Subject: A small servo motor to go with our drives

Hello,

We sell servo drives through our web shop to builders of small packaging machines. We now want our own servo motor to go with them, about 20,000 a year. It must give 0.85 Nm at stall, 0.6 Nm continuously at 6,000 rpm and 3.4 Nm for short peaks, in 40 °C air. Our smallest drive runs on 400 V mains with a 600 V DC link, and gives 2 A continuously and 8.5 A briefly.

The machines have the usual 55 mm square mounting: a 40 j6 centring collar 2.5 mm high, four M5 screws on a 63 mm circle, and a plain 9 k6 shaft 20 mm long with M3 in its end. Behind the mounting face there is 235 mm, and above the shaft's axis 75 mm, outlets included. Please stay under 2 kg. Belts pull on the middle of the shaft end with up to 150 N, and the bearings should last 20,000 hours at 6,000 rpm.

Power comes by our M23 size 1 cable: 1 U, 2 V, then earth, 4 and 5 unused, 6 W. An RJ45 cable with a sealed push-pull hood brings 24 V and carries the data: incremental position, 2,048 periods a turn with commutation, and winding temperature. Its wires must stay safely separated from the mains side. Each outlet should turn by hand through at least 240 degrees and stay where it is put. The data outlet must survive 8 Nm at the end of its turn.

Machines get hosed down, so IP65. Many returns come from data sockets that got wet before the cable was fitted; ours must be tight from the box. Others come from customers who turn the shaft by hand and feel it step. They shouldn't.

We can pay 160 euros a motor, ex works.

Regards,
Product management, drives

## Design

**What the belt and the peaks ask of the shaft**

At 6,000 rpm, 0.6 Nm is 377 W. The belt's 150 N acts 10 mm in front of the mounting face. With bearing centres 16 and 126 mm behind that face, the front bearing carries 150 x 136/110 = 185 N and the rear one 35 N.

The weakest loaded section is the grinding undercut at the shaft's first shoulder, 8.7 mm across. It sees about 23 MPa in bending and 26 MPa in torsion at 3.4 Nm, together some 51 MPa. Even tripled for the notch, 153 MPa stays under the fatigue strength of C45, about 250 MPa, so the 9 mm shaft end needs no alloy steel.

**Spending the length**

The mounting fixes the cross-section, so torque has to come from length. From the mounting face rearward I give 22 mm to the front shield, 83 to the housing, 28 to the rear shield and 45 to the encoder cover: 178 mm of body. The rest of the 235 mm is left for a data outlet that points rearward.

A distributed winding would run smoothly, but its end turns cross one another and take length that makes no torque. I choose nine slots with one coil on each tooth, and six poles. The coil ends stand only 6.4 mm past the stack, and a needle can wind them in place, which also suits the price.

The interface board could sit behind the encoder, but there it adds length and shares the encoder's heat. It goes into a module on top that turns with the data socket. Only the encoder lead then twists with it.

**Torque from a 55 mm stack**

The stator has 110 sheets of 0.5 mm, 29 mm in the bore. The rotor is 28 mm across its bandage, which leaves a running gap of 0.5 mm. Stall torque needs a mean shear of 0.85/(2π x 0.014² x 0.055), about 12.5 kPa, and the peak needs 50 kPa. That calls for surface magnets 2.5 mm thick, in N40UH for the heat.

With 64 turns a coil and three coils in series the motor gives about 0.46 Nm/A. Stall then takes 1.85 A of the drive's 2 A, and the peak 7.4 A before saturation. At 6,000 rpm the winding makes about 167 V between lines, well inside the 424 V of a 600 V link. A phase has 4.2 ohms, so stall costs 3 x 1.85² x 4.2 = 43 W with a cold winding.

**A shaft that doesn't step**

Nine slots and six poles cog 18 times a turn, once every 20 degrees. I split the rotor into three packs of 37 sheets, each turned 6.67 degrees on from the last, so their steps cancel. Skewed magnets would do the same but cost more than straight ones.

At 6,000 rpm a 3.8 g magnet pulls outward with about 18 N. Glue holds that, but a loose magnet would jam the gap, so glass tape is wound over them all. A metal sleeve would carry eddy currents. Stainless rings, shrunk onto brass end plates, cover the tape's ends.

**Holding a steel stator in an aluminium tube**

The housing is a 6063 extrusion and takes the heat outward. The stack is 50.1 mm across in a 50 mm seat. With tolerances the grip is 0.052 to 0.147 mm, and at 105 °C the aluminium gives back about 0.048. The loosest pair then keeps 0.004 mm, or about 13 Nm at a friction of 0.15, but loses it at 112 °C. So the 3.4 Nm peak isn't surely held, and the stack needs a key, which isn't in the model yet. At 195 °C the seat opens by 0.2 mm and the stator drops in.

Screwing each shield to the housing would need eight threads in thin walls. Four M3 tie screws run from the rear shield through channels in the extrusion into the front shield, so only four threads are cut.

**Keeping 600 V away from the data cable**

End caps 3 mm thick, slot liners and wedges keep about 3 mm of creepage between wire and core. The temperature sensor is the delicate point, because its wires end at the data side. It stands in a closed well of the terminal ring, behind 0.9 mm of solid wall and its own sleeve. Its connector sits far round the ring from the phase connector.

Both connectors mate blind as the rear shield goes on. Loose leads would have to be joined in a closed space.

**Bearings, seal and encoder**

A 6001 in front carries 185 N; with a rating of 5.1 kN that is about 58,000 hours of fatigue life at 6,000 rpm. With the spring's 40 N the load is at most 0.56 x 185 + 2.3 x 40 = 196 N, which leaves 49,000. The 6000 at the rear is locked both ways, so the encoder sees little axial movement. The front bearing floats under a wave spring of 40 N and takes up the housing's expansion. Both have C3 clearance, because tight seats and a warm rotor use up the normal one.

The seal lip runs on a hardened 14 mm sleeve, so the shaft itself stays soft. The encoder is bought complete. It sits on a 1:10 taper, and a thin spring arm keeps its body from turning.

**Two outlets that turn**

The M23 outlet is a bought swivelling receptacle. The data module turns in the encoder cover through 270 degrees. A hard O-ring pressed on the seat brakes it with an estimated 1 Nm.

At the end of the turn a cast lug meets a cast stop between 12 and 17 mm from the swivel's axis. There 8 Nm makes about 550 N on some 5.5 mm², or 100 MPa, which both castings should bear. A rubber cap closes the socket until the cable is fitted.

**What 20,000 a year pays for**

Die casting suits the shields, the cover, and the module's case and lid; machining is kept to seats, joints, grooves and holes. Milling these parts from solid would break the price. Two progressive dies make some 4.4 million sheets a year. End caps, terminal ring and lead guard are moulded, and one end cap serves both ends. The motor's outline and the screw channels come with the extrusion.

**Assembly and service**

The stator is wound, impregnated and dropped into the hot housing. The rear shield is wired on the open bench: connector, earth lead and sensor lead first, then the guard that carries both plugs. The rotor is pressed into its bearing, and the whole rear end slides into the stator as the plugs mate. The front shield and tie screws follow, then seal, encoder and cover.

With the cover's four screws out, a loop in the encoder lead lets the plug be reached. A new encoder must be aligned to the poles again. The winding can't be replaced.

**Check against the brief**

- Stall and rated torque in 40 °C air: to be tested. I estimate that the encoder comes to about its 115 °C limit at stall. That leaves no margin: the encoder needs a higher limit or a cooler seat.
- Peak torque: to be tested, once the stack has its key. I estimate 3.3 Nm at 7.5 A with warm magnets; the drive has 8.5 A.
- Drive current at stall: to be tested. 1.85 A is close to 2 A; if warm magnets give under 0.425 Nm/A, the coils need more turns.
- Mounting and shaft end: met, made to the given sizes.
- Length: met, 211 mm with the data outlet at its worst angle.
- Height above the axis: met, 66.5 mm at the power connector.
- Mass: met, 1.80 kg.
- Shaft load of 150 N: met, 153 MPa with peak torque and notch, against about 250.
- Bearing life: fatigue met, 49,000 hours; grease life to be worked out from the bearing temperature and tested.
- Power cable: met, wired to the given pins.
- Data cable: to be tested. The collar's sizes are estimates and must be checked against the plug's standard before tooling.
- Position data and winding temperature: encoder and sensor are wired in, with 2,048 periods and commutation tracks. The interface board's circuit isn't in the model yet and must be designed.
- Safe separation: to be tested with an impulse test.
- Outlets: met one at a time, 270 degrees each. Turned toward each other on the same side, they collide. This stays open: the swivels must move apart, unless the buyer, still to be asked, needs no such position. Holding friction is to be tested.
- 8 Nm on the data outlet: to be tested; 100 MPa by calculation.
- IP65, and the capped socket: to be tested.
- No stepping by hand: to be tested. End effects and tolerances will leave a little.
- 160 euros: not costed; quotes are needed. Tooth winding, castings, extrusion, the shared end cap and the tie screws serve it.

One more weak spot is the housing. At the tightest fit its wall averages about 206 MPa, above the 170 MPa yield assured for 6063-T6, if the stack doesn't give. An easier fit would come loose sooner when hot, so the housing needs a stronger alloy, such as 6082-T6 with about 250 MPa.

design.py (build123d, millimetres) builds the pieces and their assembly, and ends with product, the parts list, where each made piece names the folder of its shop programs. Its other words: bodies: what moves as one, the first standing still; joins: how the copies of a body hold; joints: a tree, each at 0 in the pose drawn; holds_by: the pair that keeps a setting, or hand, or load; flexible: thin and springy; stops: copies that meet at the end of a range; cables: drawn only; order: each copy with the way it comes from, and how far; show: about six seconds of the product at work; stands: false if it is held, hung or bolted down; mounted: what a wall, door or bench holds; in_place: wound, tied or threaded where it sits; carries: the load of its use; yearly: how many are made in a year; spec: the ratings, loads, sizes and flows of such a product; drives: what moves each axis; tolerances: datums, sizes and fits that matter, by piece. Part 1 of 3:

FILE: design.py
"""Permanent-magnet servo motor, 55 mm flange, 0.85 Nm at stall, 6000 rpm, incremental encoder with digital interface.

The pieces of the motor are drawn with z along the shaft, from the drive end rearward, and y up.
The pieces of the two outlets are drawn with z up their swivel and x toward their mouth.
"""
from math import cos, degrees, lcm, radians, sin, tan

from build123d import *


# Frame
FRAME = 55
FRAME_CORNER = 3.5
LAND = 37  # the flat between two corner flutes
FLUTE_ROOT, FLUTE_R, FLUTE_EDGE = 17.1, 4.5, 0.8  # room for M5 socket heads
BODY_LENGTH = 178
DRAFT_OUT, DRAFT_IN, DRAFT_PIN = 1, 2, 3
STOCK, BLEND, RIB_BLEND, ROOT_BLEND = 0.5, 0.6, 0.5, 0.3  # left on die castings for machining; their smallest inside radii
SPIGOT_LENGTH, SPIGOT_PLAY, SPIGOT_CHAMFER = 5, 0.03, 0.4
LEAD_LENGTH, LEAD_RISE = 1, 0.4  # lead-in of bores that take an O-ring
CORD, GLAND_DEPTH, GLAND_WIDTH, GLAND_START, GLAND_HUG = 1.5, 1.2, 2, 1.5, 0.2  # O-ring glands, ISO 3601
SCREW_FAR, SCREW_NEAR = 24.2, 14.8  # screws run in the lands beside the flutes
TIE_POINTS = [(sx * SCREW_FAR, sy * SCREW_NEAR) for sx, sy in ((1, 1), (-1, 1), (-1, -1), (1, -1))]
COVER_POINTS = [(sx * SCREW_NEAR, sy * SCREW_FAR) for sx, sy in ((1, 1), (-1, 1), (-1, -1), (1, -1))]
HEAD_ROOM = 3  # radius kept free round an M3 socket head
M3_CLEAR, M25_CLEAR, M2_CLEAR = 3.4, 2.9, 2.2
PITCH = {2: 0.4, 2.5: 0.45, 3: 0.5}
DRILL_POINT, MOUTH = 118, 0.2  # MOUTH: the chamfer of tapped holes and dowel holes
DOWEL_D, DOWEL_LENGTH, DOWEL_SUNK = 2, 6, 3.5  # ISO 2338
DOWEL_TIGHT, DOWEL_FREE, DOWEL_HOLE = 1.98, 2.4, 4
HOUSING_DOWEL, COVER_DOWEL = (SCREW_NEAR, -SCREW_FAR), (8, -25)

# Front shield; flange IM B5
FRONT_LENGTH = 22
FLANGE_T, FLANGE_PARTING, FLANGE_EDGE = 9.5, 3, 0.3
PILOT_D, PILOT_H, PILOT_CHAMFER = 40, 2.5, 0.5  # 40 j6
RELIEF_D, RELIEF_DEPTH = 41.6, 0.08
MOUNT_PCD, MOUNT_WIDTH, MOUNT_STRETCH = 63, 5.3, 0.75  # cored for M5; the width is at their waist
MOUTH_D, MOUTH_STEP = 32.5, 1.1
SEAL_BORE, SEAL_D, SEAL_W, SEAL_Z = 14, 28, 7, 0.5  # DIN 3760 A 14 x 28 x 7
GARTER_R, GARTER_D, GARTER_Z, GARTER_WIRE, GARTER_TURNS = 9.1, 1.4, 2.5, 0.2, 180
WEB_BORE, WEB_REAR = 20, 9.5
FRONT_HUB_D, FRONT_HUB_END, FRONT_FLOOR = 34, 22, 5
CHAMBER_D, CHAMBER_DRAFT, RIB_T = 46.6, 1.5, 2.5
TIE_LENGTH, TIE_THREAD, TIE_DRILL, TIE_CHANNEL = 115, 9, 11, 3.7
TIE_SHANK, TIE_ROLLED = 2.7, 14  # M3 rolled on the end of the wire

# Bearings: bore, outside, width, and the inner ring's shoulder
FRONT_BEARING, FRONT_BEARING_Z = (12, 28, 8, 17.1), 12  # 6001, floating
REAR_BEARING = (10, 26, 8, 15.1)  # 6000, fixed
BEARING_PLAY, BEARING_GRIP, BALL_D = 0.01, 0.01, 4.5  # H6 bores, m5 seats
SHIM_BORE, SHIM_D, SHIM_T = 22, 27.8, 0.3
WAVE_BORE, WAVE_D, WAVE_T, WAVES, WAVE_PRESS = 22.4, 27.4, 0.3, 3, 0.1
CLIP_BORE_GROOVE, CLIP_BORE_WIDTH, CLIP_BORE_T = 27.2, 1.3, 1.2  # DIN 472 26 x 1.2
CLIP_SHAFT_GROOVE, CLIP_SHAFT_T = 9.6, 1  # DIN 471 10 x 1, its groove as wide as the undercuts

# Housing and stator
HOUSING_LENGTH, HOUSING_BORE, STATOR_SEAT, HOUSING_LAND = 83, 51, 50, 49
SHEET_T, SHEETS, STACK_Z = 0.5, 110, 35
STACK = SHEETS * SHEET_T
STATOR_D, STATOR_BORE = 50.1, 29  # shrunk into the housing; half of the grip is left at 105 C
SLOTS, FIRST_TOOTH = 9, 50
TOOTH_W, TIP_BACK, YOKE_FACE, SLOT_MOUTH, SLOT_CORNER = 4.7, 15.7, 21.2, 2.2, 0.7  # room for the turns inside liner, wedge and needle gap
PEG_R, PEG_D, PEG_PLAY, PEG_LENGTH, PEGS = 22.8, 2.2, 0.3, 3, 3
# Liner, wedge and end caps leave 3 mm of creepage between wire and core (IEC 60664-1, basic insulation on 400 V mains).
LINER_T, LINER_LIP, WEDGE_PLAY = 0.5, 2.5, 0.2
CAP_D, CAP_BORE, CAP_T, CAP_H, CAP_WALL, CAP_HORN, CAP_PLAY = 48, 29.4, 3, 7.5, 0.9, 7.6, 0.1  # the rim passes the housing's bore as extruded
COIL_CLEAR, COIL_GAP, COIL_END = (1.05, 0.55), 1.2, 3.4  # clear of tip and yoke; the winding needle passes through the gap
LABEL_SIZE = (30, 50, 0.2)

# Terminal ring, from the top of the rear end cap
TROUGH_BORE, TROUGH_D, TROUGH_WALL, TROUGH_H, DECK_T = 29.3, 45.4, 1.1, 5, 1.4
TROUGH_PEG_D, TROUGH_PEG_H, SOCKET_SUNK = 1.6, 1, 0.4
# The sensor stands in a closed well behind the deck: 0.9 mm of solid wall, its own sleeve and over 8 mm of creepage
# part it and its leads from the winding (IEC 61800-5-1, protective separation).
SENSOR_D, SENSOR_LENGTH, SENSOR_R, SENSOR_ANGLE, WELL_WALL, WELL_PLAY = 2.4, 6, 18.6, 23, 0.9, 0.1
# Two connectors mate as the rear shield goes on: their ways and their angles, far apart
PHASE_LINK, SENSOR_LINK, LINK_R, WAY_PITCH = (3, 90), (2, 330), 18, 3
SOCKET_W, SOCKET_H, SOCKET_FLOOR, SOCKET_WALL, SOCKET_LEAD = 5, 7, 2, 0.9, 0.6
LINK_PLAY, LINK_FLOAT, LINK_BACKLASH, LINK_COLLAR, LINK_BARB, LINK_TAIL = 0.05, 0.3, 0.5, 1, 0.8, 1.4

# Rotor
POLES, PACKS, PACK_SHEETS = 6, 3, 37  # the core is three packs, each with one magnet a pole
STAGGER = 360 / lcm(SLOTS, POLES) / PACKS  # from pack to pack: their cogging torques cancel
CORE_BORE, CORE_D, NIB_W, NIB_H = 16, 22.4, 1.4, 0.8
MAGNET_D, MAGNET_ARC, MAGNET_LENGTH, GLUE_LINE = 27.4, 52, 18, 0.02  # a sheet shorter than its pack
BANDAGE_T, BANDAGE_END = 0.3, 4.4
PLATE_T, PLATE_LAND, PLATE_STEP, PLATE_H, PLATE_RIM_D, PLATE_RIM_BORE = 2.5, 1, 2, 7, 25.8, 23
PLATE_BORE = 15.98  # brass grows more than the shaft
RING_D, RING_START, RING_T = 28.2, 2.4, 0.8
RING_SEAT_D, RING_GRIP = 26.6, 0.04  # the ring grips a turned land of the end plate and clears the tape, whose end is potted under it

# Shaft; end 9 k6 x 20, centre holes DIN 332 D M3
END_D, END_LENGTH, END_CHAMFER = 9, 20, 0.5
CENTRE_D, CENTRE_BORE, CENTRE_DEPTH, CENTRE_THREAD, CENTRE_DRILL = 5, 3.2, 2.6, 9, 12
SHOULDER_D, SHOULDER_LENGTH, COLLAR_D = 15.5, 3, 18.5
CORE_SEAT_D, REAR_SHOULDER_D = 16.03, 13
TAPER_D, TAPER_LENGTH, TAPER_RATIO = 8, 10, 10  # 1:10 encoder taper
UNDERCUT_W, UNDERCUT_DEPTH, EDGE = 1.1, 0.15, 0.3
SLEEVE_BORE = 11.99  # pressed on the bearing seat

# Rear shield, from its front face
REAR_LENGTH, REAR_PARTING, REAR_FLOOR = 28, 24.5, 25
REAR_HUB_D, REAR_HUB_START, REAR_SEAT, REAR_BORE = 32, 14, 17, 21
COVER_BORE, REAR_SPIGOT_BORE = 48, 42.6
PAD_W, PAD_Y, PORT_D, PORT_Z, PORT_DEPTH = 35, 27.5, 13, 10.5, 9
BASE_HOLES, BASE_THREAD, BASE_DRILL = (13, 28), 5.8, 6.8  # along and across the shaft
COVER_THREAD, COVER_DRILL = 5.8, 7
EARTH_R, EARTH_ANGLE, EARTH_RIB, EARTH_THREAD, EARTH_DRILL = 19, 160, 5.5, 6, 7.5
WIRE_HOLE_D, WIRE_HOLE_R = 3, 18.8
GUARD_BORE, GUARD_WALL, GUARD_SPIGOT, GUARD_PLAY = 29.2, 1, 1.5, 0.2
GUARD_D, GUARD_FLANGE, GUARD_PEG_D, GUARD_PEG_ANGLE, THIRD_RIB_ANGLE = 43.2, 1.2, 2.35, 270, 30
PORT_SLEEVE, WIRE_SLEEVE = (12, 12.9, 5.8), (2, 2.9, 6)  # bore, outside and length
ARM_OUTER_R, ARM_BOSS_D, ARM_THREAD, ARM_DRILL = 20.2, 5.5, 5.3, 6.5

# Encoder and torque arm
ARM_T, ARM_BORE, ARM_LUG, ARM_INNER_R = 0.3, 14, 5.6, 14.5
LEAF_W, LEAF_END, LEAF_SLIT, LEAF_ROOT, LEAF_CORNER = 0.6, 12.5, 1, 2.2, 0.4  # four leaves give across the shaft and along it, and are stiff round it
ENCODER_D, ENCODER_PAD, ENCODER_H, ENCODER_BOARD_T = 35, 1, 16.4, 1.6
ENCODER_HUB_D, ENCODER_SCREW_Z, ENCODER_SOCKET_Y, ENCODER_SENSOR_X, ENCODER_LEAD_H = 12, 10.7, -12.5, 12, 2.7
LEAD_D, LOOP_R, LOOP_Y, LOOP_RISE, CLAMP_ANGLE = 3, 10, -3, 4.6, 90  # the encoder lead's service loop; its clamp stands round it, past the spread of the cores

# Encoder cover, from its front face
COVER_FLANGE, COVER_END_T, CAN_D, CAN_BORE = 7, 2.5, 49.8, 46
COVER_RIB_W, COVER_RIB_Y, COVER_ROOF = 22.4, 27.3, 21.3
SWIVEL_Z, SWIVEL_D, SWIVEL_PAD_Y, SWIVEL_PAD_D = 32, 14, 26.3, 22.4
STOP_SKIM = 0.2  # comes off the stop's front with the gate
SWIVEL_BACK_D, SWIVEL_BACK_Y = 18, 21.2
SWIVEL, STOP_R, STOP_H, STOP_HALF = 270, 11.6, 3.4, 15  # the stop: its nose from the swivel, its height over the seat, half its angle

# Interface module, from the seat of its swivel
CASE_R, CASE_TAIL, CASE_CORNER, CASE_WALL = 18, 38, 3.8, 1.8
CASE_UNDER, CASE_FLOOR, CASE_RIM, FUNNEL_D = 3.8, 5.8, 31.5, 20
NECK_PLAY, NECK_LENGTH, NECK_BORE, CASE_COLLAR_D, LUG_R, LUG_Z = 0.06, 7.8, 8, 22, 17, 2.1
FRICTION_BORE, FRICTION_CORD, FRICTION_H, COLLAR_GAP = 17, 2.5, 1.95, 0.1  # a hard O-ring presses on the seat with about 160 N and holds the swivel with 1 Nm or more
NECK_GROOVE_D, NECK_GROOVE_W, NECK_RING_D, NECK_RING_T = 13.5, 1.3, 16.5, 1.2  # snap ring SW 14
LID_BOSS_D, LID_FOOT_D, LID_THREAD, LID_DRILL = 7.2, 4.4, 6.3, 7.5
LID_POINTS = [(x, side * y) for x, y in ((-9.8, 11.7), (CASE_TAIL - 3.2, CASE_R - 3.2)) for side in (1, -1)]
BOARD_Z, BOARD_T, BOARD_GAP, BOARD_SLIDE = 12.8, 1.6, 1.1, 8  # the board is lowered, then slid forward, its socket into the collar
BOARD_POINTS, POST_D, POST_THREAD, POST_DRILL = [(25.5, 12), (25.5, -12), (9, -12)], 4.6, 5.2, 6.2  # the first two earth the cable's screen
JACK_SIZE, JACK_PLAY = (21.7, 16.4, 13.6), 0.3  # RJ45, IEC 60603-7; its mouth is level with the collar's end, so a bare plug's lever is free
JACK_LEGS = [(-10.95, 5.71, 3.2), (-10.95, -5.71, 3.2), (-14, 7.75, 1.7), (-14, -7.75, 1.7)]  # pegs and shield tabs: from its mouth, and their holes
# Collar for a sealed push-pull RJ45 plug, after IEC 61076-3-106 variant 4: the hood's seal rides on the band, and its claws catch in the groove behind it.
SHROUD_SIZE, SHROUD_CORNER, SHROUD_LEAD = (21.6, 18.8), 3, (0.8, 0.45)  # estimated sizes
CATCH_START, CATCH_W, CATCH_DEPTH = 0.2, 1.5, 0.8
CAP_GRIP, CAP_DEPTH, CAP_SKIN, CAP_TAB = 0.4, 3.6, 1.2, (8, 6)  # the socket's rubber cap
HEADER_SIZE, HEADER_X, HEADER_FLOOR = (4.5, 16.1, 5.3), 3, 1.2  # 14 ways at 1.0
PLUG_SIZE, PLUG_GRIP, PLUG_WAYS, PLUG_PITCH = (2.8, 15, 5), 0.03, 14, 1
GASKET_T, GASKET_GAP, LID_T, LIP_H, LIP_T, LIP_PLAY = 1, 0.8, 2, 2, 1.5, 0.3

# Power connector, M23 x 1, size 1
BASE_SIZE, BASE_NECK_D, BASE_NECK_H, BASE_SPIGOT_D, BASE_H = (21, 35, 3), 20, 9, 16, 15
BASE_RING = 15
BARREL_Z, BARREL_D, BARREL_BORE, BARREL_END = 27, 22, 17.5, 38
INSERT_X, INSERT_LENGTH, CONTACT_R, CONTACT_D, CONTACT_X, CONTACT_LENGTH = 16, 12, 5.2, 2, 13, 22

# Stations along the shaft
REAR_Z = FRONT_LENGTH + HOUSING_LENGTH
COVER_Z = REAR_Z + REAR_LENGTH
COVER_LENGTH = BODY_LENGTH - COVER_Z
STACK_END = STACK_Z + STACK
PACK = PACK_SHEETS * SHEET_T
CORE = PACKS * PACK
CORE_Z, CORE_END = STACK_Z + (STACK - CORE) / 2, STACK_Z + (STACK + CORE) / 2
REAR_BEARING_Z = REAR_Z + REAR_SEAT
SHAFT_CLIP_Z = REAR_BEARING_Z + REAR_BEARING[2]
TAPER_Z = SHAFT_CLIP_Z + 4
SHAFT_END = TAPER_Z + TAPER_LENGTH
ARM_Z = COVER_Z + SPIGOT_LENGTH
ENCODER_Z = ARM_Z + ARM_T
COIL_TOP = STACK_END + CAP_T + COIL_END
LINER_PROUD = CAP_T - LINER_T
TROUGH_Z = STACK_END + CAP_H
LINK_Z = TROUGH_Z + TROUGH_H + DECK_T - SOCKET_SUNK
GUARD_START = LINK_Z + SOCKET_H + LINK_BACKLASH + LINK_COLLAR - REAR_Z
LINK_END = REAR_Z + GUARD_START + GUARD_FLANGE + LINK_TAIL
SLOT_PITCH = 360 / SLOTS
SOCKET_Z = BOARD_Z + BOARD_T + JACK_SIZE[2] / 2
JACK_FRONT = CASE_TAIL - CASE_WALL - BOARD_GAP + BOARD_SLIDE
SHROUD_END = JACK_FRONT + JACK_PLAY
UP, DOWN = (Align.CENTER, Align.CENTER, Align.MIN), (Align.CENTER, Align.CENTER, Align.MAX)


def polar(r, angle):
    return r * cos(radians(angle)), r * sin(radians(angle))


def lean(length, angle):
    """How far a drafted face moves over a length."""
    return length * tan(radians(angle))


def half_section(*points):
    """A closed outline of (radius, z) points, to revolve; a third number rounds that corner."""
    with BuildSketch(Plane.XZ) as section:
        Polygon(*[p[:2] for p in points], align=None)
        for r, z, radius in (p for p in points if len(p) > 2):
            fillet(section.vertices().sort_by_distance((r, z, 0))[0], radius)
    return section.sketch


def drafted(sketch, start, end, angle):
    """A plan sketch extruded from z = start to end; its sides lean in by the angle, or out if that is negative."""
    way = (0, 0, 1 if end > start else -1)
    with BuildPart() as prism:
        extrude(Pos(0, 0, start) * sketch, amount=abs(end - start), dir=way)
        draft(prism.faces().filter_by(Axis.Z, reverse=True), Plane((0, 0, start), z_dir=way), angle)
    return prism.part


def drilled(d, depth):
    """Half section of a blind hole that runs to -z and ends in the drill's point."""
    return half_section((0, 0), (d / 2, 0), (d / 2, -depth), (0, -depth - d / 2 / tan(radians(DRILL_POINT / 2))))


def mouth(d):
    return half_section((0, 0), (d / 2 + MOUTH, 0), (0, -d / 2 - MOUTH))


def dowel_hole():
    with BuildPart() as hole:
        revolve(drilled(DOWEL_FREE, DOWEL_HOLE), Axis.Z)
        revolve(mouth(DOWEL_FREE), Axis.Z)
    return hole.part


def tapped_hole(d, thread, depth):
    with BuildPart() as hole:
        revolve(drilled(d - PITCH[d], depth), Axis.Z)
        Cylinder(d / 2, thread, align=DOWN)
        revolve(mouth(d), Axis.Z)
    return hole.part


def dowel_seat():
    with BuildPart() as hole:
        revolve(drilled(DOWEL_D - 0.2, DOWEL_SUNK), Axis.Z)
        Cylinder(DOWEL_TIGHT / 2, DOWEL_SUNK, align=DOWN)
        revolve(mouth(DOWEL_D), Axis.Z)
    return hole.part


def from_rear(points, z):
    return [Location((x, y, z)) for x, y in points]


def from_front(points, z):
    return [Location((x, y, z), (180, 0, 0)) for x, y in points]


def from_top(points, y):
    return [Location((x, y, z), (-90, 0, 0)) for x, z in points]


def spigot_line(d, z, way):
    """A spigot with its O-ring gland, from the shoulder at z to the tip; way is +1 rearward."""
    r, root = (d - SPIGOT_PLAY) / 2, d / 2 - GLAND_DEPTH
    steps = [(r, 0), (r, GLAND_START), (root, GLAND_START), (root, GLAND_START + GLAND_WIDTH), (r, GLAND_START + GLAND_WIDTH),
             (r, SPIGOT_LENGTH - SPIGOT_CHAMFER), (r - SPIGOT_CHAMFER, SPIGOT_LENGTH)]
    return [(radius, z + way * along) for radius, along in steps]


def cast_boss(d, root, tip, stock=STOCK):
    """Half section of a boss as cast: stock and draft on its diameter, and a blend into the face at z = root."""
    r, into = d / 2 + stock, 0.2 if tip < root else -0.2
    return half_section((0, tip), (r - 0.1, tip), (r + 0.1, root, BLEND), (r + 0.8, root), (r + 0.8, root + into), (0, root + into))


def frame_corners():
    """The corners of the fluted section, each with its radius."""
    quarter = [(FRAME / 2, LAND / 2, FLUTE_EDGE), (FLUTE_ROOT, FLUTE_ROOT, FLUTE_R), (LAND / 2, FRAME / 2, FLUTE_EDGE)]
    return [(x * c - y * s, x * s + y * c, r) for c, s in ((1, 0), (0, 1), (-1, 0), (0, -1)) for x, y, r in quarter]


def rounded_outline(corners):
    with BuildSketch() as outline:
        Polygon(*[c[:2] for c in corners], align=None)
        for x, y, radius in (c for c in corners if len(c) > 2):
            fillet(outline.vertices().sort_by_distance((x, y, 0))[0], radius)
    return outline.sketch


# ---------------------------------------------------------------- front shield

def front_shield_casting():
    hub_r, wall_r, tip = FRONT_HUB_D / 2, CHAMBER_D / 2, FRONT_LENGTH + SPIGOT_LENGTH + STOCK
    seal_r, bearing_r, nose = SEAL_D / 2 - STOCK, FRONT_BEARING[1] / 2 - STOCK, -PILOT_H - STOCK
    seal_floor, bearing_floor = SEAL_Z + SEAL_W - STOCK, WEB_REAR + STOCK
    with BuildSketch() as flange:
        RectangleRounded(FRAME, FRAME, FRAME_CORNER)
    with BuildSketch() as waist:
        with Locations((MOUNT_PCD / 2, 0)):
            SlotCenterToCenter(MOUNT_STRETCH, MOUNT_WIDTH)
    with BuildPart() as shield:
        add(drafted(flange.sketch, FLANGE_PARTING, -STOCK, DRAFT_IN))
        chamfer(shield.edges().group_by(Axis.Z)[0], FLANGE_EDGE + STOCK)
        add(drafted(flange.sketch, FLANGE_PARTING, FLANGE_T, DRAFT_OUT))
        add(drafted(rounded_outline(frame_corners()), FLANGE_PARTING, FRONT_LENGTH + STOCK, DRAFT_OUT))
        # pilot and spigot
        revolve(cast_boss(PILOT_D, -STOCK, nose), Axis.Z)
        revolve(cast_boss(HOUSING_BORE, FRONT_LENGTH + STOCK, tip), Axis.Z)
        # seal bore, web, bearing bore, and the room round the hub
        revolve(half_section(
            (0, nose), (MOUTH_D / 2 - STOCK, nose), (seal_r + 0.1, SEAL_Z), (seal_r - 0.2, seal_floor, 0.8), (WEB_BORE / 2 - STOCK + 0.1, seal_floor),
            (WEB_BORE / 2 - STOCK, (seal_floor + bearing_floor) / 2), (WEB_BORE / 2 - STOCK + 0.1, bearing_floor), (bearing_r - 0.3, bearing_floor, 0.8),
            (bearing_r + 0.2, FRONT_HUB_END), (hub_r, FRONT_HUB_END), (hub_r + lean(FRONT_HUB_END - FRONT_FLOOR, DRAFT_IN), FRONT_FLOOR, 1.2),
            (wall_r - lean(tip - FRONT_FLOOR, CHAMBER_DRAFT), FRONT_FLOOR, 1.2), (wall_r, tip), (0, tip)), Axis.Z, mode=Mode.SUBTRACT)
        # four ribs tie the hub to the wall
        with BuildSketch(Plane.XY.offset(FRONT_FLOOR - 1)):
            with PolarLocations((hub_r + wall_r) / 2, 4):
                Rectangle(wall_r - hub_r + 3, RIB_T + 1)
        extrude(amount=FRONT_HUB_END - FRONT_FLOOR - 1, taper=DRAFT_IN)
        fillet([e for e in shield.edges(Select.NEW) if e.bounding_box().size.Z > 0.01 or e.center().Z < FRONT_FLOOR + 0.01], BLEND)
        # mounting holes, cored from both sides
        with PolarLocations(0, 4, 45):
            add(drafted(waist.sketch, FLANGE_PARTING, FLANGE_T, -DRAFT_IN), mode=Mode.SUBTRACT)
            add(drafted(waist.sketch, FLANGE_PARTING, -STOCK, -DRAFT_IN), mode=Mode.SUBTRACT)
    return shield.part


FLANGE_LINE = [(PILOT_D / 2 - PILOT_CHAMFER, -PILOT_H), (PILOT_D / 2, PILOT_CHAMFER - PILOT_H), (PILOT_D / 2, RELIEF_DEPTH), (PILOT_D / 2 + 0.25, RELIEF_DEPTH), (RELIEF_D / 2, 0)]
SEAL_LINE = [(MOUTH_D / 2, -PILOT_H), (MOUTH_D / 2 - MOUTH_STEP, MOUTH_STEP - PILOT_H), (SEAL_D / 2, SEAL_Z), (SEAL_D / 2, SEAL_Z + SEAL_W), (WEB_BORE / 2, SEAL_Z + SEAL_W)]
FRONT_SEAT_R = (FRONT_BEARING[1] + BEARING_PLAY) / 2
FRONT_SEAT_LINE = [(FRONT_SEAT_R + 0.5, FRONT_HUB_END), (FRONT_SEAT_R, FRONT_HUB_END - 0.5), (FRONT_SEAT_R, WEB_REAR), (WEB_BORE / 2, WEB_REAR)]


def make_front_shield():
    far, tip = FRAME, FRONT_LENGTH + SPIGOT_LENGTH
    with BuildPart() as shield:
        add(front_shield_casting())
        revolve(half_section(*FLANGE_LINE, (far, 0), (far, -5), (0, -5), (0, FRONT_HUB_END), *FRONT_SEAT_LINE, *SEAL_LINE[::-1]), Axis.Z, mode=Mode.SUBTRACT)
        revolve(half_section((far, FRONT_LENGTH), *spigot_line(HOUSING_BORE, FRONT_LENGTH, 1), (0, tip), (0, tip + 2), (far, tip + 2)), Axis.Z, mode=Mode.SUBTRACT)
        with Locations(*from_rear(TIE_POINTS, FRONT_LENGTH)):
            add(tapped_hole(3, TIE_THREAD, TIE_DRILL), mode=Mode.SUBTRACT)
        with Locations(*from_rear([HOUSING_DOWEL], FRONT_LENGTH)):
            add(dowel_hole(), mode=Mode.SUBTRACT)
    return shield.part


# ---------------------------------------------------------------- housing and stator

HOUSING_FRONT_LINE = [(HOUSING_BORE / 2 + LEAD_RISE, 0), (HOUSING_BORE / 2, LEAD_LENGTH), (HOUSING_BORE / 2, SPIGOT_LENGTH + 0.5), (HOUSING_LAND / 2, SPIGOT_LENGTH + 0.5)]
HOUSING_REAR_LINE = [*[(r, HOUSING_LENGTH - z) for r, z in HOUSING_FRONT_LINE[:3]], (STATOR_SEAT / 2, HOUSING_LENGTH - SPIGOT_LENGTH - 2),
                     (STATOR_SEAT / 2, STACK_Z - FRONT_LENGTH), (HOUSING_LAND / 2, STACK_Z - FRONT_LENGTH)]


def make_housing():
    with BuildPart() as housing:
        with BuildSketch():
            add(rounded_outline(frame_corners()))
            with Locations(*TIE_POINTS):
                Circle(TIE_CHANNEL / 2, mode=Mode.SUBTRACT)
        extrude(amount=HOUSING_LENGTH)
        revolve(half_section((0, 0), *HOUSING_FRONT_LINE, *HOUSING_REAR_LINE[::-1], (0, HOUSING_LENGTH)), Axis.Z, mode=Mode.SUBTRACT)
        with Locations(*from_front([HOUSING_DOWEL], 0), *from_rear([HOUSING_DOWEL], HOUSING_LENGTH)):
            add(dowel_seat(), mode=Mode.SUBTRACT)
    return housing.part


def beside_slot(along, across):
    """A point given along and across the tooth below a slot, seen from the slot's own centre line."""
    c, s = cos(radians(SLOT_PITCH / 2)), sin(radians(SLOT_PITCH / 2))
    return along * c + across * s, across * c - along * s


def slot_corners(inside=STATOR_BORE / 2 - 1):
    """One slot about the x axis, from its mouth round to its mouth."""
    half = radians(SLOT_PITCH / 2)
    throat = beside_slot(TIP_BACK, (TIP_BACK * sin(half) - SLOT_MOUTH / 2) / cos(half))
    side = [(inside, -SLOT_MOUTH / 2), throat, (*beside_slot(TIP_BACK, TOOTH_W / 2), SLOT_CORNER), (*beside_slot(YOKE_FACE, TOOTH_W / 2), SLOT_CORNER)]
    return [*side, (YOKE_FACE / cos(half), 0, SLOT_CORNER), *[(p[0], -p[1], *p[2:]) for p in side[::-1]]]


def make_stator_lamination():
    with BuildPart() as sheet:
        with BuildSketch():
            Circle(STATOR_D / 2)
            Circle(STATOR_BORE / 2, mode=Mode.SUBTRACT)
            with PolarLocations(0, SLOTS, SLOT_PITCH / 2):
                add(rounded_outline(slot_corners()), mode=Mode.SUBTRACT)
            with PolarLocations(PEG_R, PEGS):
                Circle(PEG_D / 2, mode=Mode.SUBTRACT)
        extrude(amount=SHEET_T)
    return sheet.part


def liner_corners(inset):
    """The liner's face that lies so far inside the slot's wall."""
    radius = SLOT_CORNER - inset
    side = [beside_slot(TIP_BACK + inset, TOOTH_W / 2 + LINER_LIP), (*beside_slot(TIP_BACK + inset, TOOTH_W / 2 + inset), radius),
            (*beside_slot(YOKE_FACE - inset, TOOTH_W / 2 + inset), radius)]
    return [*side, ((YOKE_FACE - inset) / cos(radians(SLOT_PITCH / 2)), 0, radius), *[(p[0], -p[1], *p[2:]) for p in side[::-1]]]


def make_slot_liner():
    with BuildPart() as liner:
        extrude(rounded_outline([*liner_corners(0), *liner_corners(LINER_T)[::-1]]), amount=STACK + 2 * LINER_PROUD)
    return liner.part


def make_slot_wedge():
    """Pushed in after winding: its head laps the liner's lips and shuts the slot, its stem parts the two phases."""
    corner, edge = 1 / cos(radians(SLOT_PITCH / 2)), TOOTH_W / 2 + LINER_T + WEDGE_PLAY
    under, over = TIP_BACK + LINER_T, TIP_BACK + 2 * LINER_T
    side = [beside_slot(under, edge), beside_slot(over, edge), (over * corner - lean(LINER_T / 2, SLOT_PITCH / 2), -LINER_T / 2), ((YOKE_FACE - LINER_T) * corner - WEDGE_PLAY, -LINER_T / 2)]
    with BuildPart() as wedge:
        extrude(rounded_outline([(under * corner, 0), *side, *[(x, -y) for x, y in side[::-1]]]), amount=STACK / 2 + CAP_T + COIL_END, both=True)
    return wedge.part


def make_end_cap():
    corner, horn_back, wall_face = 1 / cos(radians(SLOT_PITCH / 2)), TIP_BACK - CAP_PLAY, YOKE_FACE + 2 * CAP_PLAY
    with BuildSketch() as slot:
        add(rounded_outline(slot_corners()))
        offset(amount=CAP_PLAY, kind=Kind.INTERSECTION)
    with BuildPart() as cap:
        with BuildSketch():
            Circle(CAP_D / 2)
            Circle(CAP_BORE / 2, mode=Mode.SUBTRACT)
            with PolarLocations(0, SLOTS, SLOT_PITCH / 2):
                add(slot.sketch, mode=Mode.SUBTRACT)
        extrude(amount=CAP_T)
        # a wall behind the coils and a horn on each tooth keep the turns in
        with BuildSketch(Plane.XY.offset(CAP_T)):
            RegularPolygon((wall_face + CAP_WALL + 0.2) * corner, SLOTS, rotation=SLOT_PITCH / 2)
        extrude(amount=CAP_H - CAP_T, taper=DRAFT_OUT)
        with BuildSketch(Plane.XY.offset(CAP_T)):
            RegularPolygon(wall_face * corner, SLOTS, rotation=SLOT_PITCH / 2)
        extrude(amount=CAP_H - CAP_T, taper=-DRAFT_OUT, mode=Mode.SUBTRACT)
        with BuildSketch(Plane.XY.offset(CAP_T)):
            with PolarLocations((CAP_BORE / 2 + horn_back) / 2, SLOTS):
                Rectangle(horn_back - CAP_BORE / 2, CAP_HORN)
        extrude(amount=CAP_H - CAP_T, taper=DRAFT_OUT / 2)
        with BuildSketch():
            with PolarLocations(PEG_R, PEGS):
                Circle((PEG_D - PEG_PLAY) / 2)
        extrude(amount=-PEG_LENGTH, taper=DRAFT_OUT / 2)
    return cap.part


def make_coil():
    """64 turns of 0.375 wire round the tooth that lies along x, drawn as one solid"""
    window = (TOOTH_W + 2 * LINER_T, STACK + 2 * CAP_T)
    with BuildPart() as coil:
        for along in (TIP_BACK + COIL_CLEAR[0], YOKE_FACE - COIL_CLEAR[1]):
            with BuildSketch(Plane.YZ.offset(along)):
                RectangleRounded(2 * lean(along, SLOT_PITCH / 2) - COIL_GAP, window[1] + 2 * COIL_END, COIL_END - 0.4)
        loft()
        with BuildSketch(Plane.YZ):
            RectangleRounded(*window, LINER_T)
        extrude(amount=YOKE_FACE, mode=Mode.SUBTRACT)
    return coil.part


def link_place(link, z=0):
    """Where one of the two connectors stands; its x is radial, its ways lie along y."""
    return Location((*polar(LINK_R, link[1]), z), (0, 0, link[1]))


def link_outline(ways, less=0.0):
    """A connector's section, so far inside its socket's outside."""
    with BuildSketch() as outline:
        RectangleRounded(SOCKET_W - 2 * less, (ways + 1) * WAY_PITCH - 2 * less, 0.3)
    return outline.sketch


SENSOR_POINT, WELL_Z = polar(SENSOR_R, SENSOR_ANGLE), COIL_TOP - TROUGH_Z


def make_terminal_ring():
    """Covers the coils' links, carries both sockets, and holds the sensor on a coil's end."""
    inner, outer, top, fall = TROUGH_BORE / 2, TROUGH_D / 2, TROUGH_H + DECK_T, lean(TROUGH_H, DRAFT_OUT)
    peg_r = (YOKE_FACE + 2 * CAP_PLAY - TROUGH_PEG_D / 2) / cos(radians(SLOT_PITCH / 2))
    with BuildSketch() as pegs:
        with PolarLocations(peg_r, PEGS, FIRST_TOOTH + SLOT_PITCH / 2):
            Circle(TROUGH_PEG_D / 2)
    bore = SENSOR_D / 2 + WELL_PLAY
    with BuildSketch() as dam:
        with PolarLocations((inner + outer) / 2, 1, SENSOR_ANGLE):
            Rectangle(outer - inner - TROUGH_WALL, 2 * (bore + WELL_WALL + WELL_PLAY))
    with BuildPart() as ring:
        revolve(half_section((inner, top), (inner + fall, 0), (inner + TROUGH_WALL - fall, 0), (inner + TROUGH_WALL, TROUGH_H, 0.3),
                             (outer - TROUGH_WALL, TROUGH_H, 0.3), (outer - TROUGH_WALL + fall, 0), (outer - fall, 0), (outer, top)), Axis.Z)
        # three pegs stand in the corners of the end cap's wall
        for peg in pegs.faces():
            add(drafted(peg, -TROUGH_PEG_H, TROUGH_H + 0.1, -DRAFT_OUT / 2))
        # the well, in a dam across the trough
        add(drafted(dam.sketch, 0, TROUGH_H + 0.1, -DRAFT_OUT))
        add(drafted(Pos(*SENSOR_POINT) * Face(Wire.make_circle(bore + WELL_WALL)), WELL_Z, 0, -DRAFT_OUT))
        add(drafted(Pos(*SENSOR_POINT) * Face(Wire.make_circle(bore)), WELL_Z + WELL_WALL, top, -DRAFT_OUT), mode=Mode.SUBTRACT)
        for link in (PHASE_LINK, SENSOR_LINK):
            extrude(link_place(link, top) * link_outline(link[0], -LINK_PLAY), amount=-SOCKET_SUNK, mode=Mode.SUBTRACT)
        # only the phase leads pass the deck
        extrude(link_place(PHASE_LINK, top) * link_outline(PHASE_LINK[0], SOCKET_WALL), amount=-DECK_T, mode=Mode.SUBTRACT)
    return ring.part


def make_temperature_sensor():
    with BuildPart() as sensor:
        Cylinder(SENSOR_D / 2, SENSOR_LENGTH, align=UP)
        fillet(sensor.edges().group_by(Axis.Z)[0], 0.4)
    return sensor.part


def link_nose(ways, play):
    with BuildSketch() as nose:
        Rectangle(SOCKET_W - 2 * (SOCKET_WALL + play), (ways + 1) * WAY_PITCH - 2 * (SOCKET_WALL + play))
        chamfer(nose.vertices().group_by(Axis.X)[-1], 0.7)  # the key
    return nose.sketch


def make_link_socket(ways):
    """Its contacts aren't drawn"""
    with BuildPart() as socket:
        extrude(link_outline(ways), amount=SOCKET_H)
        extrude(Pos(0, 0, SOCKET_FLOOR) * link_nose(ways, 0), amount=SOCKET_H, mode=Mode.SUBTRACT)
        chamfer(socket.faces().sort_by(Axis.Z)[-1].inner_wires()[0].edges(), SOCKET_LEAD)
    return socket.part


def make_link_plug(ways):
    """Floats in its panel between a collar and two sprung ears; z as in its socket."""
    half, collar, tail = (ways + 1) * WAY_PITCH / 2 - SOCKET_WALL - LINK_PLAY, SOCKET_H + LINK_BACKLASH, LINK_END - LINK_Z
    behind = tail - LINK_TAIL + LINK_PLAY
    with BuildPart() as plug:
        extrude(Pos(0, 0, tail) * link_nose(ways, LINK_PLAY), amount=SOCKET_FLOOR + LINK_BACKLASH - tail)
        chamfer(plug.edges().group_by(Axis.Z)[0], 0.3)
        extrude(Pos(0, 0, collar) * link_outline(ways), amount=LINK_COLLAR)
        with BuildSketch(Plane.YZ):
            Polygon((half, behind), (half + LINK_BARB, behind), (half, tail), (-half, tail), (-half - LINK_BARB, behind), align=None)
        extrude(amount=0.8, both=True)
    return plug.part


def make_rating_label():
    with BuildPart() as label:
        with BuildSketch():
            RectangleRounded(*LABEL_SIZE[:2], 2)
        extrude(amount=LABEL_SIZE[2])
    return label.part


# ---------------------------------------------------------------- rotor

FRONT_SEAT_D, REAR_SEAT_D = FRONT_BEARING[0] + BEARING_GRIP, REAR_BEARING[0] + BEARING_GRIP
SHOULDER_Z, COLLAR_END, CORE_SEAT_END = FRONT_BEARING_Z + FRONT_BEARING[2], CORE_Z - PLATE_T, CORE_END + PLATE_T + 1.5
TAPER_TIP_D = TAPER_D - TAPER_LENGTH / TAPER_RATIO
SHAFT_FRONT_LINE = [
    (END_D / 2 - END_CHAMFER, -END_LENGTH), (END_D / 2, END_CHAMFER - END_LENGTH), (END_D / 2, 0), (FRONT_SEAT_D / 2 - EDGE, 0), (FRONT_SEAT_D / 2, EDGE),
    (FRONT_SEAT_D / 2, SHOULDER_Z), (SHOULDER_D / 2, SHOULDER_Z), (SHOULDER_D / 2, SHOULDER_Z + SHOULDER_LENGTH),
    (COLLAR_D / 2, SHOULDER_Z + SHOULDER_LENGTH + (COLLAR_D - SHOULDER_D) / 2), (COLLAR_D / 2, COLLAR_END)]
SHAFT_REAR_LINE = [
    (TAPER_TIP_D / 2, SHAFT_END), (TAPER_D / 2, TAPER_Z), (REAR_SEAT_D / 2 - END_CHAMFER, TAPER_Z - 1), (REAR_SEAT_D / 2, TAPER_Z - 1 - END_CHAMFER),
    (REAR_SEAT_D / 2, REAR_BEARING_Z), (REAR_SHOULDER_D / 2, REAR_BEARING_Z), (REAR_SHOULDER_D / 2, CORE_SEAT_END + 2),
    (CORE_SEAT_D / 2 - EDGE, CORE_SEAT_END + 1), (CORE_SEAT_D / 2, CORE_SEAT_END), (CORE_SEAT_D / 2, COLLAR_END)]
# grooves: root diameter and the front flank; four let the grinding wheel run out, the last takes the circlip
SHAFT_GROOVES = [(END_D - 2 * UNDERCUT_DEPTH, -UNDERCUT_W), (FRONT_BEARING[0] - 2 * UNDERCUT_DEPTH, SHOULDER_Z - UNDERCUT_W),
                 (CORE_BORE - 2 * UNDERCUT_DEPTH, COLLAR_END), (REAR_BEARING[0] - 2 * UNDERCUT_DEPTH, REAR_BEARING_Z), (CLIP_SHAFT_GROOVE, SHAFT_CLIP_Z)]
CENTRE_CONE = (CENTRE_D - CENTRE_BORE) / 2 / tan(radians(30))


def make_shaft():
    centre = half_section((0, 0), (CENTRE_D / 2, 0), (CENTRE_BORE / 2, -CENTRE_CONE), (0, -CENTRE_CONE))
    with BuildPart() as shaft:
        revolve(half_section((0, -END_LENGTH), *SHAFT_FRONT_LINE, *SHAFT_REAR_LINE[::-1], (0, SHAFT_END)), Axis.Z)
        for root, z in SHAFT_GROOVES:
            revolve(half_section((root / 2, z), (COLLAR_D, z), (COLLAR_D, z + UNDERCUT_W), (root / 2, z + UNDERCUT_W)), Axis.Z, mode=Mode.SUBTRACT)
        ends = from_front([(0, 0)], -END_LENGTH) + from_rear([(0, 0)], SHAFT_END)
        for end in ends:
            revolve(end * centre, Axis.Z, mode=Mode.SUBTRACT)
            revolve(end * drilled(CENTRE_BORE, CENTRE_DEPTH), Axis.Z, mode=Mode.SUBTRACT)
        with Locations(*ends):
            add(tapped_hole(3, CENTRE_THREAD, CENTRE_DRILL), mode=Mode.SUBTRACT)
    return shaft.part


def make_seal_sleeve():
    with BuildPart() as sleeve:
        Cylinder(SEAL_BORE / 2, FRONT_BEARING_Z, align=UP)
        Hole(SLEEVE_BORE / 2)
        chamfer(sleeve.edges().filter_by(GeomType.CIRCLE), EDGE)
    return sleeve.part


def make_rotor_lamination():
    with BuildPart() as sheet:
        with BuildSketch() as outline:
            Circle(CORE_D / 2)
            with PolarLocations(CORE_D / 2, POLES, 180 / POLES):
                RectangleRounded(2 * NIB_H, NIB_W, SHEET_T / 2)
            Circle(CORE_BORE / 2, mode=Mode.SUBTRACT)
        extrude(amount=SHEET_T)
    return sheet.part


def make_magnet():
    inner = CORE_D / 2 + GLUE_LINE
    with BuildPart() as magnet:
        section = half_section((inner, 0), (MAGNET_D / 2, 0), (MAGNET_D / 2, MAGNET_LENGTH), (inner, MAGNET_LENGTH))
        revolve(Rot(0, 0, -MAGNET_ARC / 2) * section, Axis.Z, MAGNET_ARC)
    return magnet.part


RING_SEAT_Z, RING_BORE = BANDAGE_END + 0.1 + (RING_SEAT_D - PLATE_RIM_D) / 2, RING_SEAT_D - RING_GRIP
PLATE_OUTER_LINE = [(RING_SEAT_D / 2 - EDGE, PLATE_H), (RING_SEAT_D / 2, PLATE_H - EDGE), (RING_SEAT_D / 2, RING_SEAT_Z), (PLATE_RIM_D / 2, BANDAGE_END + 0.1),
                    (PLATE_RIM_D / 2, PLATE_STEP), (MAGNET_D / 2, PLATE_LAND), (MAGNET_D / 2, 0)]
PLATE_INNER_LINE = [(PLATE_RIM_BORE / 2, PLATE_H), (PLATE_RIM_BORE / 2, PLATE_T), (PLATE_BORE / 2 + EDGE, PLATE_T), (PLATE_BORE / 2, PLATE_T - EDGE),
                    (PLATE_BORE / 2, EDGE), (PLATE_BORE / 2 + EDGE, 0)]


def make_rotor_end_plate():
    with BuildPart() as plate:
        revolve(half_section(*PLATE_OUTER_LINE, *PLATE_INNER_LINE[::-1]), Axis.Z)
    return plate.part


def make_bandage():
    end = [(MAGNET_D / 2, CORE / 2 + PLATE_LAND), (PLATE_RIM_D / 2, CORE / 2 + PLATE_STEP), (PLATE_RIM_D / 2, CORE / 2 + BANDAGE_END)]
    under = [(r, -z) for r, z in end[::-1]] + end
    with BuildPart() as bandage:
        revolve(half_section(*under, *[(r + BANDAGE_T, z) for r, z in under[::-1]]), Axis.Z)
    return bandage.part


RING_INNER_LINE = [(RING_BORE / 2 + EDGE, RING_START), (RING_BORE / 2, RING_START + EDGE), (RING_BORE / 2, PLATE_H), (PLATE_RIM_BORE / 2, PLATE_H), (PLATE_RIM_BORE / 2, PLATE_H + RING_T)]


def make_bandage_ring():
    with BuildPart() as ring:
        revolve(half_section(*RING_INNER_LINE, (RING_D / 2, PLATE_H + RING_T), (RING_D / 2, RING_START)), Axis.Z)
    return ring.part


# ---------------------------------------------------------------- rear shield, encoder and cover

EARTH_POINT, GUARD_PEG_POINT, WIRE_POINT = polar(EARTH_R, EARTH_ANGLE), polar(EARTH_R, GUARD_PEG_ANGLE), polar(WIRE_HOLE_R, SENSOR_LINK[1])
ARM_POINTS, ENCODER_POINTS = [(ARM_OUTER_R, 0), (-ARM_OUTER_R, 0)], [(0, ARM_INNER_R), (0, -ARM_INNER_R)]
BASE_POINTS = [(sx * BASE_HOLES[1] / 2, PORT_Z + sz * BASE_HOLES[0] / 2) for sx, sz in ((1, 1), (-1, 1), (-1, -1), (1, -1))]

def rear_shield_casting():
    hub_r, wall_r, bearing_r = REAR_HUB_D / 2, CHAMBER_D / 2, REAR_BEARING[1] / 2 - STOCK
    nose, tip, shoulder = -SPIGOT_LENGTH - STOCK, REAR_LENGTH + SPIGOT_LENGTH + STOCK, REAR_FLOOR - STOCK
    with BuildSketch() as pad:
        with Locations((0, PAD_Y + STOCK + 0.3)):
            RectangleRounded(PAD_W, 6, FLUTE_EDGE, align=(Align.CENTER, Align.MAX))
    # the recess for the torque arm leaves two bosses for its screws
    with BuildSketch() as recess:
        Circle(REAR_SPIGOT_BORE / 2)
        with Locations(*ARM_POINTS):
            Circle(ARM_BOSS_D / 2, mode=Mode.SUBTRACT)
        fillet([v for v in recess.vertices() if abs(v.Y) > 1], 1.5)
    # behind the parting the side lands give way to the heads of the tie screws
    near, far = SCREW_NEAR - HEAD_ROOM, SCREW_FAR - HEAD_ROOM
    quarter = [(FRAME / 2, near, FLUTE_EDGE), (far, near, HEAD_ROOM), (far, FLUTE_ROOT - 0.5, 1), (FLUTE_ROOT + 0.3, far - 0.6, 2), (LAND / 2 - 0.2, FRAME / 2, FLUTE_EDGE)]
    half = quarter + [(-x, y, r) for x, y, r in quarter[::-1]]
    with BuildPart() as shield:
        add(drafted(rounded_outline(frame_corners()), REAR_PARTING, -STOCK, DRAFT_OUT))
        add(drafted(pad.sketch, REAR_PARTING, -STOCK, DRAFT_OUT))
        add(drafted(rounded_outline(half + [(-x, -y, r) for x, y, r in half]), REAR_PARTING, REAR_LENGTH + STOCK, DRAFT_IN))
        # spigots for housing and cover
        revolve(cast_boss(HOUSING_BORE, -STOCK, nose), Axis.Z)
        revolve(cast_boss(COVER_BORE, REAR_LENGTH + STOCK, tip, stock=0.35), Axis.Z)
        add(drafted(recess.sketch, tip, REAR_LENGTH, DRAFT_PIN), mode=Mode.SUBTRACT)
        fillet(shield.edges().filter_by_position(Axis.Z, REAR_LENGTH - 0.01, REAR_LENGTH + 0.01), BLEND)
        # wiring chamber, hub and bearing bore
        revolve(half_section(
            (0, nose), (wall_r, nose), (wall_r - lean(REAR_FLOOR - nose, CHAMBER_DRAFT), REAR_FLOOR, 1), (hub_r + lean(REAR_FLOOR - REAR_HUB_START, DRAFT_IN), REAR_FLOOR, 0.8),
            (hub_r, REAR_HUB_START - STOCK), (bearing_r + 0.2, REAR_HUB_START - STOCK), (bearing_r - 0.3, shoulder, 0.8), (REAR_BORE / 2 - STOCK + 0.1, shoulder),
            (REAR_BORE / 2 - STOCK - 0.1, REAR_LENGTH + STOCK), (0, REAR_LENGTH + STOCK)), Axis.Z, mode=Mode.SUBTRACT)
        # ribs; the broad ones take the earth screw and the guard's peg
        for angle, width in ((EARTH_ANGLE, EARTH_RIB), (GUARD_PEG_ANGLE, EARTH_RIB), (THIRD_RIB_ANGLE, RIB_T)):
            with BuildSketch(mode=Mode.PRIVATE) as rib:
                with PolarLocations((hub_r + wall_r) / 2, 1, angle):
                    Rectangle(wall_r - hub_r + 3, width + 1)
            add(drafted(rib.sketch, REAR_FLOOR + 1, REAR_HUB_START - STOCK, DRAFT_IN))
            fillet([e for e in shield.edges(Select.NEW) if e.bounding_box().max.Z > REAR_HUB_START], RIB_BLEND)
    return shield.part


REAR_SEAT_R = (REAR_BEARING[1] + BEARING_PLAY) / 2
REAR_SEAT_LINE = [(REAR_SEAT_R + 0.5, REAR_HUB_START), (REAR_SEAT_R, REAR_HUB_START + 0.5), (REAR_SEAT_R, REAR_FLOOR), (REAR_BORE / 2, REAR_FLOOR), (REAR_BORE / 2, REAR_LENGTH + 1)]
HUB_FACE_R = 22.2  # hub and ribs are faced out to here


def make_rear_shield():
    far, tip, groove = FRAME, REAR_LENGTH + SPIGOT_LENGTH, REAR_SEAT - CLIP_BORE_WIDTH
    with BuildPart() as shield:
        add(rear_shield_casting())
        revolve(half_section((far, 0), *spigot_line(HOUSING_BORE, 0, -1), (HUB_FACE_R, -SPIGOT_LENGTH), (HUB_FACE_R, REAR_HUB_START), *REAR_SEAT_LINE,
                             (0, REAR_LENGTH + 1), (0, -SPIGOT_LENGTH - 2), (far, -SPIGOT_LENGTH - 2)), Axis.Z, mode=Mode.SUBTRACT)
        revolve(half_section((0, groove), (CLIP_BORE_GROOVE / 2, groove), (CLIP_BORE_GROOVE / 2, REAR_SEAT), (0, REAR_SEAT)), Axis.Z, mode=Mode.SUBTRACT)
        revolve(half_section((far, REAR_LENGTH), *spigot_line(COVER_BORE, REAR_LENGTH, 1), (0, tip), (0, tip + 2), (far, tip + 2)), Axis.Z, mode=Mode.SUBTRACT)
        # seat and port of the power connector
        with Locations((0, PAD_Y, 0)):
            Box(FRAME, 2, REAR_LENGTH, align=(Align.CENTER, Align.MIN, Align.MIN), mode=Mode.SUBTRACT)
        with Locations(*from_top([(0, PORT_Z)], PAD_Y)):
            Cylinder(PORT_D / 2, PORT_DEPTH, align=DOWN, mode=Mode.SUBTRACT)
        with Locations(*from_top(BASE_POINTS, PAD_Y)):
            add(tapped_hole(3, BASE_THREAD, BASE_DRILL), mode=Mode.SUBTRACT)
        with Locations(*TIE_POINTS):
            Hole(M3_CLEAR / 2)
        with Locations(WIRE_POINT):
            Hole(WIRE_HOLE_D / 2)
        with Locations(*from_rear(COVER_POINTS, REAR_LENGTH)):
            add(tapped_hole(3, COVER_THREAD, COVER_DRILL), mode=Mode.SUBTRACT)
        with Locations(*from_rear(ARM_POINTS, tip)):
            add(tapped_hole(2.5, ARM_THREAD, ARM_DRILL), mode=Mode.SUBTRACT)
        with Locations(*from_rear([COVER_DOWEL], REAR_LENGTH)):
            add(dowel_seat(), mode=Mode.SUBTRACT)
        with Locations(*from_front([EARTH_POINT], REAR_HUB_START)):
            add(tapped_hole(3, EARTH_THREAD, EARTH_DRILL), mode=Mode.SUBTRACT)
        with Locations(*from_front([HOUSING_DOWEL], 0), *from_front([GUARD_PEG_POINT], REAR_HUB_START)):
            add(dowel_hole(), mode=Mode.SUBTRACT)
    return shield.part


def make_lead_guard():
    """Shuts the leads in behind its flange, which carries the two plugs; z as in the rear shield."""
    mouth_r, spigot_r, tip = GUARD_BORE / 2, (REAR_BEARING[1] - GUARD_PLAY) / 2, REAR_HUB_START + GUARD_SPIGOT
    floor_r, floor, back = mouth_r - lean(REAR_HUB_START - GUARD_START, DRAFT_OUT), REAR_HUB_START - GUARD_WALL, GUARD_START + GUARD_FLANGE
    with BuildPart() as guard:
        revolve(half_section((mouth_r, GUARD_START), (GUARD_D / 2, GUARD_START), (GUARD_D / 2 - lean(GUARD_FLANGE, DRAFT_IN), back), (mouth_r + GUARD_WALL, back, 0.3),
                             (floor_r + GUARD_WALL, REAR_HUB_START, 0.3), (spigot_r, REAR_HUB_START, 0.3), (spigot_r - lean(GUARD_SPIGOT, DRAFT_OUT), tip, 0.3),
                             (spigot_r - GUARD_WALL - 0.1, tip), (spigot_r - GUARD_WALL, floor, 0.5), (floor_r, floor, 0.5)), Axis.Z)
        add(drafted(Pos(*GUARD_PEG_POINT) * Face(Wire.make_circle(GUARD_PEG_D / 2)), back, tip + 1, DRAFT_OUT / 2))
        for link in (PHASE_LINK, SENSOR_LINK):
            extrude(link_place(link, GUARD_START) * link_outline(link[0], SOCKET_WALL + LINK_PLAY - LINK_FLOAT), amount=GUARD_FLANGE, mode=Mode.SUBTRACT)
    return guard.part


def make_torque_arm():
    """A stiff middle plate hangs on two leaves from the shield's lugs, and carries the encoder's lugs on two leaves square to these."""
    outer, inner = ARM_INNER_R + LEAF_W / 2, ARM_INNER_R - LEAF_W / 2
    with BuildSketch() as leaf:
        with Locations((outer, 0)):
            Rectangle(LEAF_W, LEAF_END + LEAF_ROOT, align=(Align.MAX, Align.MIN))
        with Locations((outer, LEAF_END)):
            Rectangle(LEAF_W + LEAF_SLIT + LEAF_ROOT, LEAF_ROOT, align=(Align.MAX, Align.MIN))
        with Locations((ARM_INNER_R, 0)):
            Circle(ARM_LUG / 2)
    with BuildPart() as arm:
        with BuildSketch() as outline:
            Rectangle(2 * (inner - LEAF_SLIT), 2 * (inner - LEAF_SLIT))
            with PolarLocations(ARM_INNER_R, 4):
                Circle(ARM_LUG / 2 + LEAF_SLIT, mode=Mode.SUBTRACT)
            with PolarLocations(0, 4):
                add(leaf.sketch)
            with PolarLocations((ARM_INNER_R + ARM_OUTER_R) / 2, 2):
                SlotCenterToCenter(ARM_OUTER_R - ARM_INNER_R, ARM_LUG)
            edges = outline.face().outer_wire().order_edges()
            corners = [edge @ 0 for before, edge in zip(edges[-1:] + edges[:-1], edges) if (before % 1).dot(edge % 0) < 0.99]
            fillet([outline.vertices().sort_by_distance(corner)[0] for corner in corners], LEAF_CORNER)
            Circle(ARM_BORE / 2, mode=Mode.SUBTRACT)
            with Locations(*ARM_POINTS, *ENCODER_POINTS):
                Circle(M25_CLEAR / 2, mode=Mode.SUBTRACT)
        extrude(amount=ARM_T)
    return arm.part


def make_encoder_body():
    with BuildPart() as body:
        with Locations((0, 0, ENCODER_PAD)):
            Cylinder(ENCODER_D / 2, ENCODER_H - ENCODER_PAD, align=UP)
        chamfer(body.edges().filter_by(GeomType.CIRCLE), 0.5)
        with Locations(*ENCODER_POINTS):
            Cylinder(2.5, ENCODER_PAD, align=UP)
        Hole(ENCODER_HUB_D / 2 + 0.03)
        with Locations(*from_front(ENCODER_POINTS, 0)):
            add(tapped_hole(2.5, 5, 6), mode=Mode.SUBTRACT)
    return body.part


def make_encoder_hub():
    start, end = TAPER_Z + 1 - ENCODER_Z, SHAFT_END + 0.5 - ENCODER_Z
    cone = lambda z: (TAPER_D - (z + ENCODER_Z - TAPER_Z) / TAPER_RATIO) / 2
    with BuildPart() as hub:
        revolve(half_section((cone(start), start), (ENCODER_HUB_D / 2, start), (ENCODER_HUB_D / 2, ENCODER_H - 0.5), (HEAD_ROOM, ENCODER_H - 0.5), (HEAD_ROOM, ENCODER_SCREW_Z),
                             (M3_CLEAR / 2, ENCODER_SCREW_Z), (M3_CLEAR / 2, end), (cone(end), end)), Axis.Z)
    return hub.part


ENCODER_BACK = ENCODER_H + ENCODER_BOARD_T
LEAD_Z = COVER_Z + SWIVEL_Z  # the encoder lead rises here
ENCODER_LEAD_Z = ENCODER_Z + ENCODER_BACK + ENCODER_LEAD_H
ENCODER_PLUG = Plane((0, ENCODER_SOCKET_Y, ENCODER_BACK + ENCODER_LEAD_H), x_dir=(0, 0, 1), z_dir=(0, 1, 0)).location
SENSOR_SOCKET = Pos(ENCODER_SENSOR_X, 0, ENCODER_BACK)


def make_encoder_board():
    """With the socket of its lead, and one for the winding's sensor, whose pair it passes on."""
    with BuildPart() as board:
        with Locations((0, 0, ENCODER_H)):
            Cylinder(ENCODER_D / 2 - 1, ENCODER_BOARD_T, align=UP)
        Hole(HEAD_ROOM + 1)
        with Locations((0, ENCODER_SOCKET_Y - HEADER_FLOOR, ENCODER_BACK)):
            Box(HEADER_SIZE[1], HEADER_SIZE[2], ENCODER_LEAD_H + HEADER_SIZE[0] / 2, align=(Align.CENTER, Align.MIN, Align.MIN))
        with Locations(ENCODER_PLUG):
            add(make_lead_plug(less=PLUG_GRIP), mode=Mode.SUBTRACT)
        with Locations(SENSOR_SOCKET):
            add(make_board_header(SENSOR_LINK[0]))
    return board.part


def make_lead_clamp():
    with BuildPart() as clamp:
        with BuildSketch(Plane.XZ):
            Rectangle(LEAD_D + 2, ENCODER_LEAD_H, align=(Align.CENTER, Align.MIN))
            with Locations((0, ENCODER_LEAD_H)):
                Circle(LEAD_D / 2 + 1)
                Circle(LEAD_D / 2, mode=Mode.SUBTRACT)
                Rectangle(0.7 * LEAD_D, LEAD_D, align=(Align.CENTER, Align.MIN), mode=Mode.SUBTRACT)
        extrude(amount=1.2, both=True)
    return clamp.part


def cover_room():
    """The room for the encoder; its flat roof carries the swivel."""
    with BuildSketch() as outline:
        Circle(CAN_BORE / 2)
        with Locations((0, COVER_ROOF)):
            Rectangle(CAN_BORE, 5, align=(Align.CENTER, Align.MIN), mode=Mode.SUBTRACT)
        fillet(outline.vertices().group_by(Axis.Y)[-1], 5)
    with BuildPart() as room:
        add(drafted(outline.sketch, SPIGOT_LENGTH, COVER_LENGTH - COVER_END_T, CHAMBER_DRAFT))
        fillet(room.edges().group_by(Axis.Z)[-1], 1.5)
    return room.part
